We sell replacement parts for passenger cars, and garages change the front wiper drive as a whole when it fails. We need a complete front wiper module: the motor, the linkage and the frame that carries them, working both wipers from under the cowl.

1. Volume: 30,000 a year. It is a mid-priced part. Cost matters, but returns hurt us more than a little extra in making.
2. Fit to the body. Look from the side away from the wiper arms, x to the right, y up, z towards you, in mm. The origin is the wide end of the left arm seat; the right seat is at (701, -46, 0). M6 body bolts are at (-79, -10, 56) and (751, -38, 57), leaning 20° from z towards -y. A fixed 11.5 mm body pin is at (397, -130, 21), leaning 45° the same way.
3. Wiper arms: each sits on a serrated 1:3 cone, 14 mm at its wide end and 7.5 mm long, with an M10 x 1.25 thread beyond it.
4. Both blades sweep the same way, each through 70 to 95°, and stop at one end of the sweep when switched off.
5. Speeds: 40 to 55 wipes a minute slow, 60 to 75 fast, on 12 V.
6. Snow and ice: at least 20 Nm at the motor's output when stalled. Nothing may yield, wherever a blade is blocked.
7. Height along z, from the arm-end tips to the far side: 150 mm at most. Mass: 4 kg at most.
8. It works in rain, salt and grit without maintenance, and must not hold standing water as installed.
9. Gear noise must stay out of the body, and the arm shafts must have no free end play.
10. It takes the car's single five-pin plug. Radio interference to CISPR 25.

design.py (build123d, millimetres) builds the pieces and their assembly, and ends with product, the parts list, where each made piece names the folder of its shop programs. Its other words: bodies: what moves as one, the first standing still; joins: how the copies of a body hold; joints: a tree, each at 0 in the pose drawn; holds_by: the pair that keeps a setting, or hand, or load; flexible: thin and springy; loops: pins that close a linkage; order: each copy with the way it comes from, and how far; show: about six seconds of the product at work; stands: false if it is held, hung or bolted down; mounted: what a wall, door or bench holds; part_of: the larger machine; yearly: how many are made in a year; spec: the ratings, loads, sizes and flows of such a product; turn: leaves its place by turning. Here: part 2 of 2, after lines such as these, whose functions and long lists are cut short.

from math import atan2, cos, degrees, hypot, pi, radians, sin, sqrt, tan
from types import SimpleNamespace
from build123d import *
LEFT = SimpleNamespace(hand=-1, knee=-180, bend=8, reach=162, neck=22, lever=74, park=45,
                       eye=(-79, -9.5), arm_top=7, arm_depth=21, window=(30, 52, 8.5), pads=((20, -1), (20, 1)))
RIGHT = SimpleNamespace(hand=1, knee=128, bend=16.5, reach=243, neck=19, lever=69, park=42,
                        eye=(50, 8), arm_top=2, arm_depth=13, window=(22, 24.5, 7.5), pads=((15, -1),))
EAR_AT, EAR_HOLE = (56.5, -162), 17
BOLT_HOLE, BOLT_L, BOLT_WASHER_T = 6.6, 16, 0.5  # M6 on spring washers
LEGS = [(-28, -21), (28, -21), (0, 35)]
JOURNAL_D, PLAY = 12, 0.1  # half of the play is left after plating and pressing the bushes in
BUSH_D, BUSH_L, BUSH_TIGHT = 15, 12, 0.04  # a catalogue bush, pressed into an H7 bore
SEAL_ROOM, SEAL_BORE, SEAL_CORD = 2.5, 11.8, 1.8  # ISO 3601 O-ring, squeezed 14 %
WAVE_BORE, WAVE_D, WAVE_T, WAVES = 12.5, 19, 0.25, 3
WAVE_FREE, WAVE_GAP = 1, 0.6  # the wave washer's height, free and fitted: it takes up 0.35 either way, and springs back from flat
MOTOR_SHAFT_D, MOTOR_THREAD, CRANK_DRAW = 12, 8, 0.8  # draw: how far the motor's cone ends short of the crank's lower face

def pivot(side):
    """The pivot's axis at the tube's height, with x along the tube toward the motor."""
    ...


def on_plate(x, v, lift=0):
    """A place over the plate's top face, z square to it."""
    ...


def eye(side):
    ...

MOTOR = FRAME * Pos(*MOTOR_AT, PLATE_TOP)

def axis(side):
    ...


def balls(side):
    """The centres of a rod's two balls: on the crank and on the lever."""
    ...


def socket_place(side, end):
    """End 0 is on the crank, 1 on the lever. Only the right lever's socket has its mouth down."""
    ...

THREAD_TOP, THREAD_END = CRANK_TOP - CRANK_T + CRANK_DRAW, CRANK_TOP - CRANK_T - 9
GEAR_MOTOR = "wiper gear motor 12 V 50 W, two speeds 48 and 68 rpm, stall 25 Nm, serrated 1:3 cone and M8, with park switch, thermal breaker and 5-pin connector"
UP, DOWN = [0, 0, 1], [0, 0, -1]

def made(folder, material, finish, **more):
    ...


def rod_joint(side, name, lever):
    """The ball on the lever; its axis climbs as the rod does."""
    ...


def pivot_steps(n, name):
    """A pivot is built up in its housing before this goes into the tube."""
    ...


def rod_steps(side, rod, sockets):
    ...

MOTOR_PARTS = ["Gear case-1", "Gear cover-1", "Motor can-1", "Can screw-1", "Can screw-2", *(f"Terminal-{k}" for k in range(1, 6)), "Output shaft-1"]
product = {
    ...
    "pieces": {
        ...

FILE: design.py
        "Ball stud": made("ball_stud", "bolt steel 23MnB4", "zinc steel", set=True),
        "Water shield": made("water_shield", "PP", "black plastic"),
        "Thread cap": made("thread_cap", "LDPE", "white plastic"),
        "Crank": made("crank", "structural steel S355", "zinc steel"),
        "Crank stud": made("crank_stud", "bolt steel 23MnB4", "zinc steel", set=True),
        "Short rod": made("short_rod", "mild steel S235", "zinc steel", set=True),

        "Long rod": made("long_rod", "mild steel S235", "zinc steel", set=True),
        "Open socket": made("open_socket", "acetal (POM)", "black plastic"),
        "Closed socket": made("closed_socket", "acetal (POM)", "#4a2120 plastic"),
        "Boot": made("boot", "rubber CR", "black rubber"),  # bears grease and weather
        "End mount": made("end_mount", "rubber EPDM", "black rubber"),
        "Ear mount": made("ear_mount", "rubber EPDM", "black rubber"),
        "Mount sleeve": made("mount_sleeve", "cold-heading steel C10C", "zinc steel"),
        "Gear case": {"bought": GEAR_MOTOR, "material": "aluminium A380", "finish": "aluminium", "grams": 380,
                      "threads": [{"male": False, "d": 6, "pitch": 1, "from": [x, y, 0], "to": [x, y, BOLT_L]} for x, y in LEGS]},
        "Gear cover": {"bought": GEAR_MOTOR, "material": "PBT-GF30", "finish": "#262626 plastic", "grams": 70},
        "Motor can": {"bought": GEAR_MOTOR, "material": "steel DC01", "finish": "black paint", "grams": 850},
        "Can screw": {"bought": GEAR_MOTOR, "material": "mild steel S235", "finish": "zinc steel"},
        "Terminal": {"bought": GEAR_MOTOR, "material": "brass C260", "finish": "brass"},
        "Output shaft": {"bought": GEAR_MOTOR, "material": "steel C45", "finish": "zinc steel",
                         "threads": [{"male": True, "d": MOTOR_THREAD, "pitch": 1.25, "from": [0, 0, THREAD_TOP], "to": [0, 0, THREAD_END]}]},
        "Motor bolt": {"bought": f"ISO4017 M6x{BOLT_L}"},  # class 8.8, tightened to 9 Nm
        "Bolt washer": {"bought": "DIN137 M6"},  # both kinds of spring washer are drawn flat
        "Crank nut": {"bought": "ISO4032 M8"},
        "Spring washer": {"bought": "DIN137 M8"},
        "Wave washer": {"bought": f"bearing preload wave washer {WAVE_BORE} x {WAVE_D} x {WAVE_T}, {WAVES} waves, free height {WAVE_FREE}, 30 N at {WAVE_GAP}",
                        "material": "stainless spring steel 301", "finish": "stainless steel", "flexible": True},
        "Bush": {"bought": f"oil-filled sintered bronze bush {JOURNAL_D} x {BUSH_D} x {BUSH_L}", "material": "sintered bronze", "finish": "bronze"},
        "O-ring": {"bought": f"ORING {SEAL_BORE}x{SEAL_CORD}", "material": "rubber NBR"},
    },
    "bodies": {
        "frame": ["Frame tube-1"],
        "crank": ["Output shaft-1", "Crank-1", "Spring washer-1", "Crank nut-1", "Crank stud-1", "Boot-1"],
        **{f"{name.lower()} lever": [f"{name} lever-1", *(f"{p}-{n}" for p in ("Pivot shaft", "Ball stud", "Thrust washer", "End washer", "Water shield", "Thread cap")),
                                     f"Boot-{2 * n}"]
           for n, name in ((1, "Left"), (2, "Right"))},
        "short rod": ["Short rod-1", "Open socket-1", "Closed socket-1", "Boot-3"],
        "long rod": ["Long rod-1", "Closed socket-2", "Closed socket-3"],
    },
    "joins": [
        ["Motor plate-1", "Frame tube-1", "weld"],  # MAG stitches along the cradle; weld beads are not drawn
        *[j for n, name in ((1, "Left"), (2, "Right")) for j in (
            [f"{name} housing-1", "Frame tube-1", "crimp"],
            [f"Bush-{2 * n - 1}", f"{name} housing-1", "press"],
            [f"Bush-{2 * n}", f"{name} housing-1", "press"],
            [f"Pivot shaft-{n}", f"{name} lever-1", "weld"],  # MAG fillet all round the collar, on the shield's side only; plated afterwards
            [f"Pivot shaft-{n}", f"End washer-{n}", "stake"],
            [f"Ball stud-{n}", f"{name} lever-1", "stake"],
            [f"Water shield-{n}", f"Pivot shaft-{n}", "snap"],
            [f"Thread cap-{n}", f"Pivot shaft-{n}", "press"],
            [f"End mount-{n}", f"{name} housing-1", "snap"],  # the rubber mounts are buttoned in
            [f"Mount sleeve-{n}", f"End mount-{n}", "press"])],
        ["Ear mount-1", "Motor plate-1", "snap"],
        ["Crank stud-1", "Crank-1", "stake"],
        *[[socket, rod, "crimp"] for socket, rod in (("Open socket-1", "Short rod-1"), ("Closed socket-1", "Short rod-1"), ("Closed socket-2", "Long rod-1"), ("Closed socket-3", "Long rod-1"))],
        *[[f"Boot-{k}", collar, "press"] for k, collar in enumerate(("Crank stud-1", "Ball stud-1", "Open socket-1", "Ball stud-2"), 1)],  # the foot is stretched on; the greased lip only touches its socket
    ],
    "joints": [
        {"name": "crank", "type": "hinge", "on": "frame", "moves": "crank", "at": list(MOTOR.position), "axis": UP, "holds_by": ["Output shaft-1", "Gear case-1"]},
        {"name": "left pivot", "type": "hinge", "on": "frame", "moves": "left lever", "at": list(axis(LEFT).position), "axis": UP},
        {"name": "right pivot", "type": "hinge", "on": "frame", "moves": "right lever", "at": list(axis(RIGHT).position), "axis": UP},
        rod_joint(LEFT, "short rod", "left lever"),
        rod_joint(RIGHT, "long rod", "right lever"),
    ],
    "loops": [
        {"between": ["short rod", "crank"], "type": "ball", "at": list(balls(LEFT)[0]), "axis": UP},
        {"between": ["long rod", "crank"], "type": "ball", "at": list(balls(RIGHT)[0]), "axis": UP},
    ],
    "order": [
        {"put": ["Frame tube-1"]},
        {"put": ["Motor plate-1"], "from": DOWN, "travel": 30},
        pivot_steps(1, "Left"), {"put": ["@pivot 1"], "from": list(-pivot(LEFT).x_dir), "travel": 60},
        pivot_steps(2, "Right"), {"put": ["@pivot 2"], "from": list(-pivot(RIGHT).x_dir), "travel": 60},
        {"put": MOTOR_PARTS, "from": UP, "travel": 40},
        {"put": [f"Bolt washer-{k}" for k in (1, 2, 3)], "from": DOWN, "travel": 20},
        {"put": [f"Motor bolt-{k}" for k in (1, 2, 3)], "from": DOWN, "travel": 25},
        {"group": "crank", "steps": [{"put": ["Crank-1"]}, {"put": ["Crank stud-1"], "from": DOWN, "travel": 15}]},
        {"put": ["@crank"], "from": DOWN, "travel": 25},
        {"put": ["Spring washer-1"], "from": DOWN, "travel": 20},
        {"put": ["Crank nut-1"], "from": DOWN, "travel": 20},
        {"put": ["Boot-1", "Boot-2"], "from": DOWN, "travel": 35},
        rod_steps(LEFT, "Short rod-1", ["Open socket-1", "Closed socket-1"]),
        {"put": ["@Short rod-1"], "from": DOWN, "travel": 40},  # the sockets' lips snap over the balls
        {"put": ["Boot-3"], "from": DOWN, "travel": 20},
        {"put": ["Boot-4"], "from": UP, "travel": 20},
        rod_steps(RIGHT, "Long rod-1", ["Closed socket-2", "Closed socket-3"]),
        {"put": ["@Long rod-1"], "turn": {"at": list((balls(RIGHT)[0] + balls(RIGHT)[1]) / 2), "axis": list(Plane(socket_place(RIGHT, 0)).y_dir), "angle": 5},
         "path": [[0, -32, 0], [0, 0, -90]]},
        {"put": ["Water shield-1", "Water shield-2"], "from": DOWN, "travel": 45},
        {"put": ["Thread cap-1", "Thread cap-2"], "from": DOWN, "travel": 20},
        {"put": ["End mount-1", "End mount-2"], "from": list(Plane(eye(LEFT)).z_dir), "travel": 20},
        {"put": ["Mount sleeve-1", "Mount sleeve-2"], "from": list(-Plane(eye(LEFT)).z_dir), "travel": 20},
        {"put": ["Ear mount-1"], "from": list(Plane(on_plate(*EAR_AT)).z_dir), "travel": 15},
    ],
    "spec": {
        "volts": 12, "watts": 50, "size": [865, None, None], "grams": 3140,
        "mates": [["Pivot shaft-1", "M10x1.25"], ["Pivot shaft-2", "M10x1.25"]],
        "work": [{"drive": "crank", "by": "motor", "out": "left pivot", "travel": 79, "newtons": 6000, "rated": 25000},
                 {"drive": "crank", "by": "motor", "out": "right pivot", "travel": 86, "newtons": 6000, "rated": 25000}],
        "loads": [{"joint": "crank", "newton_metres": 25}],
    },
    "show": [{"move": {"crank": 1440}, "seconds": 5, "steady": True}, {"move": {"crank": 1800}, "seconds": 1.3}],
}
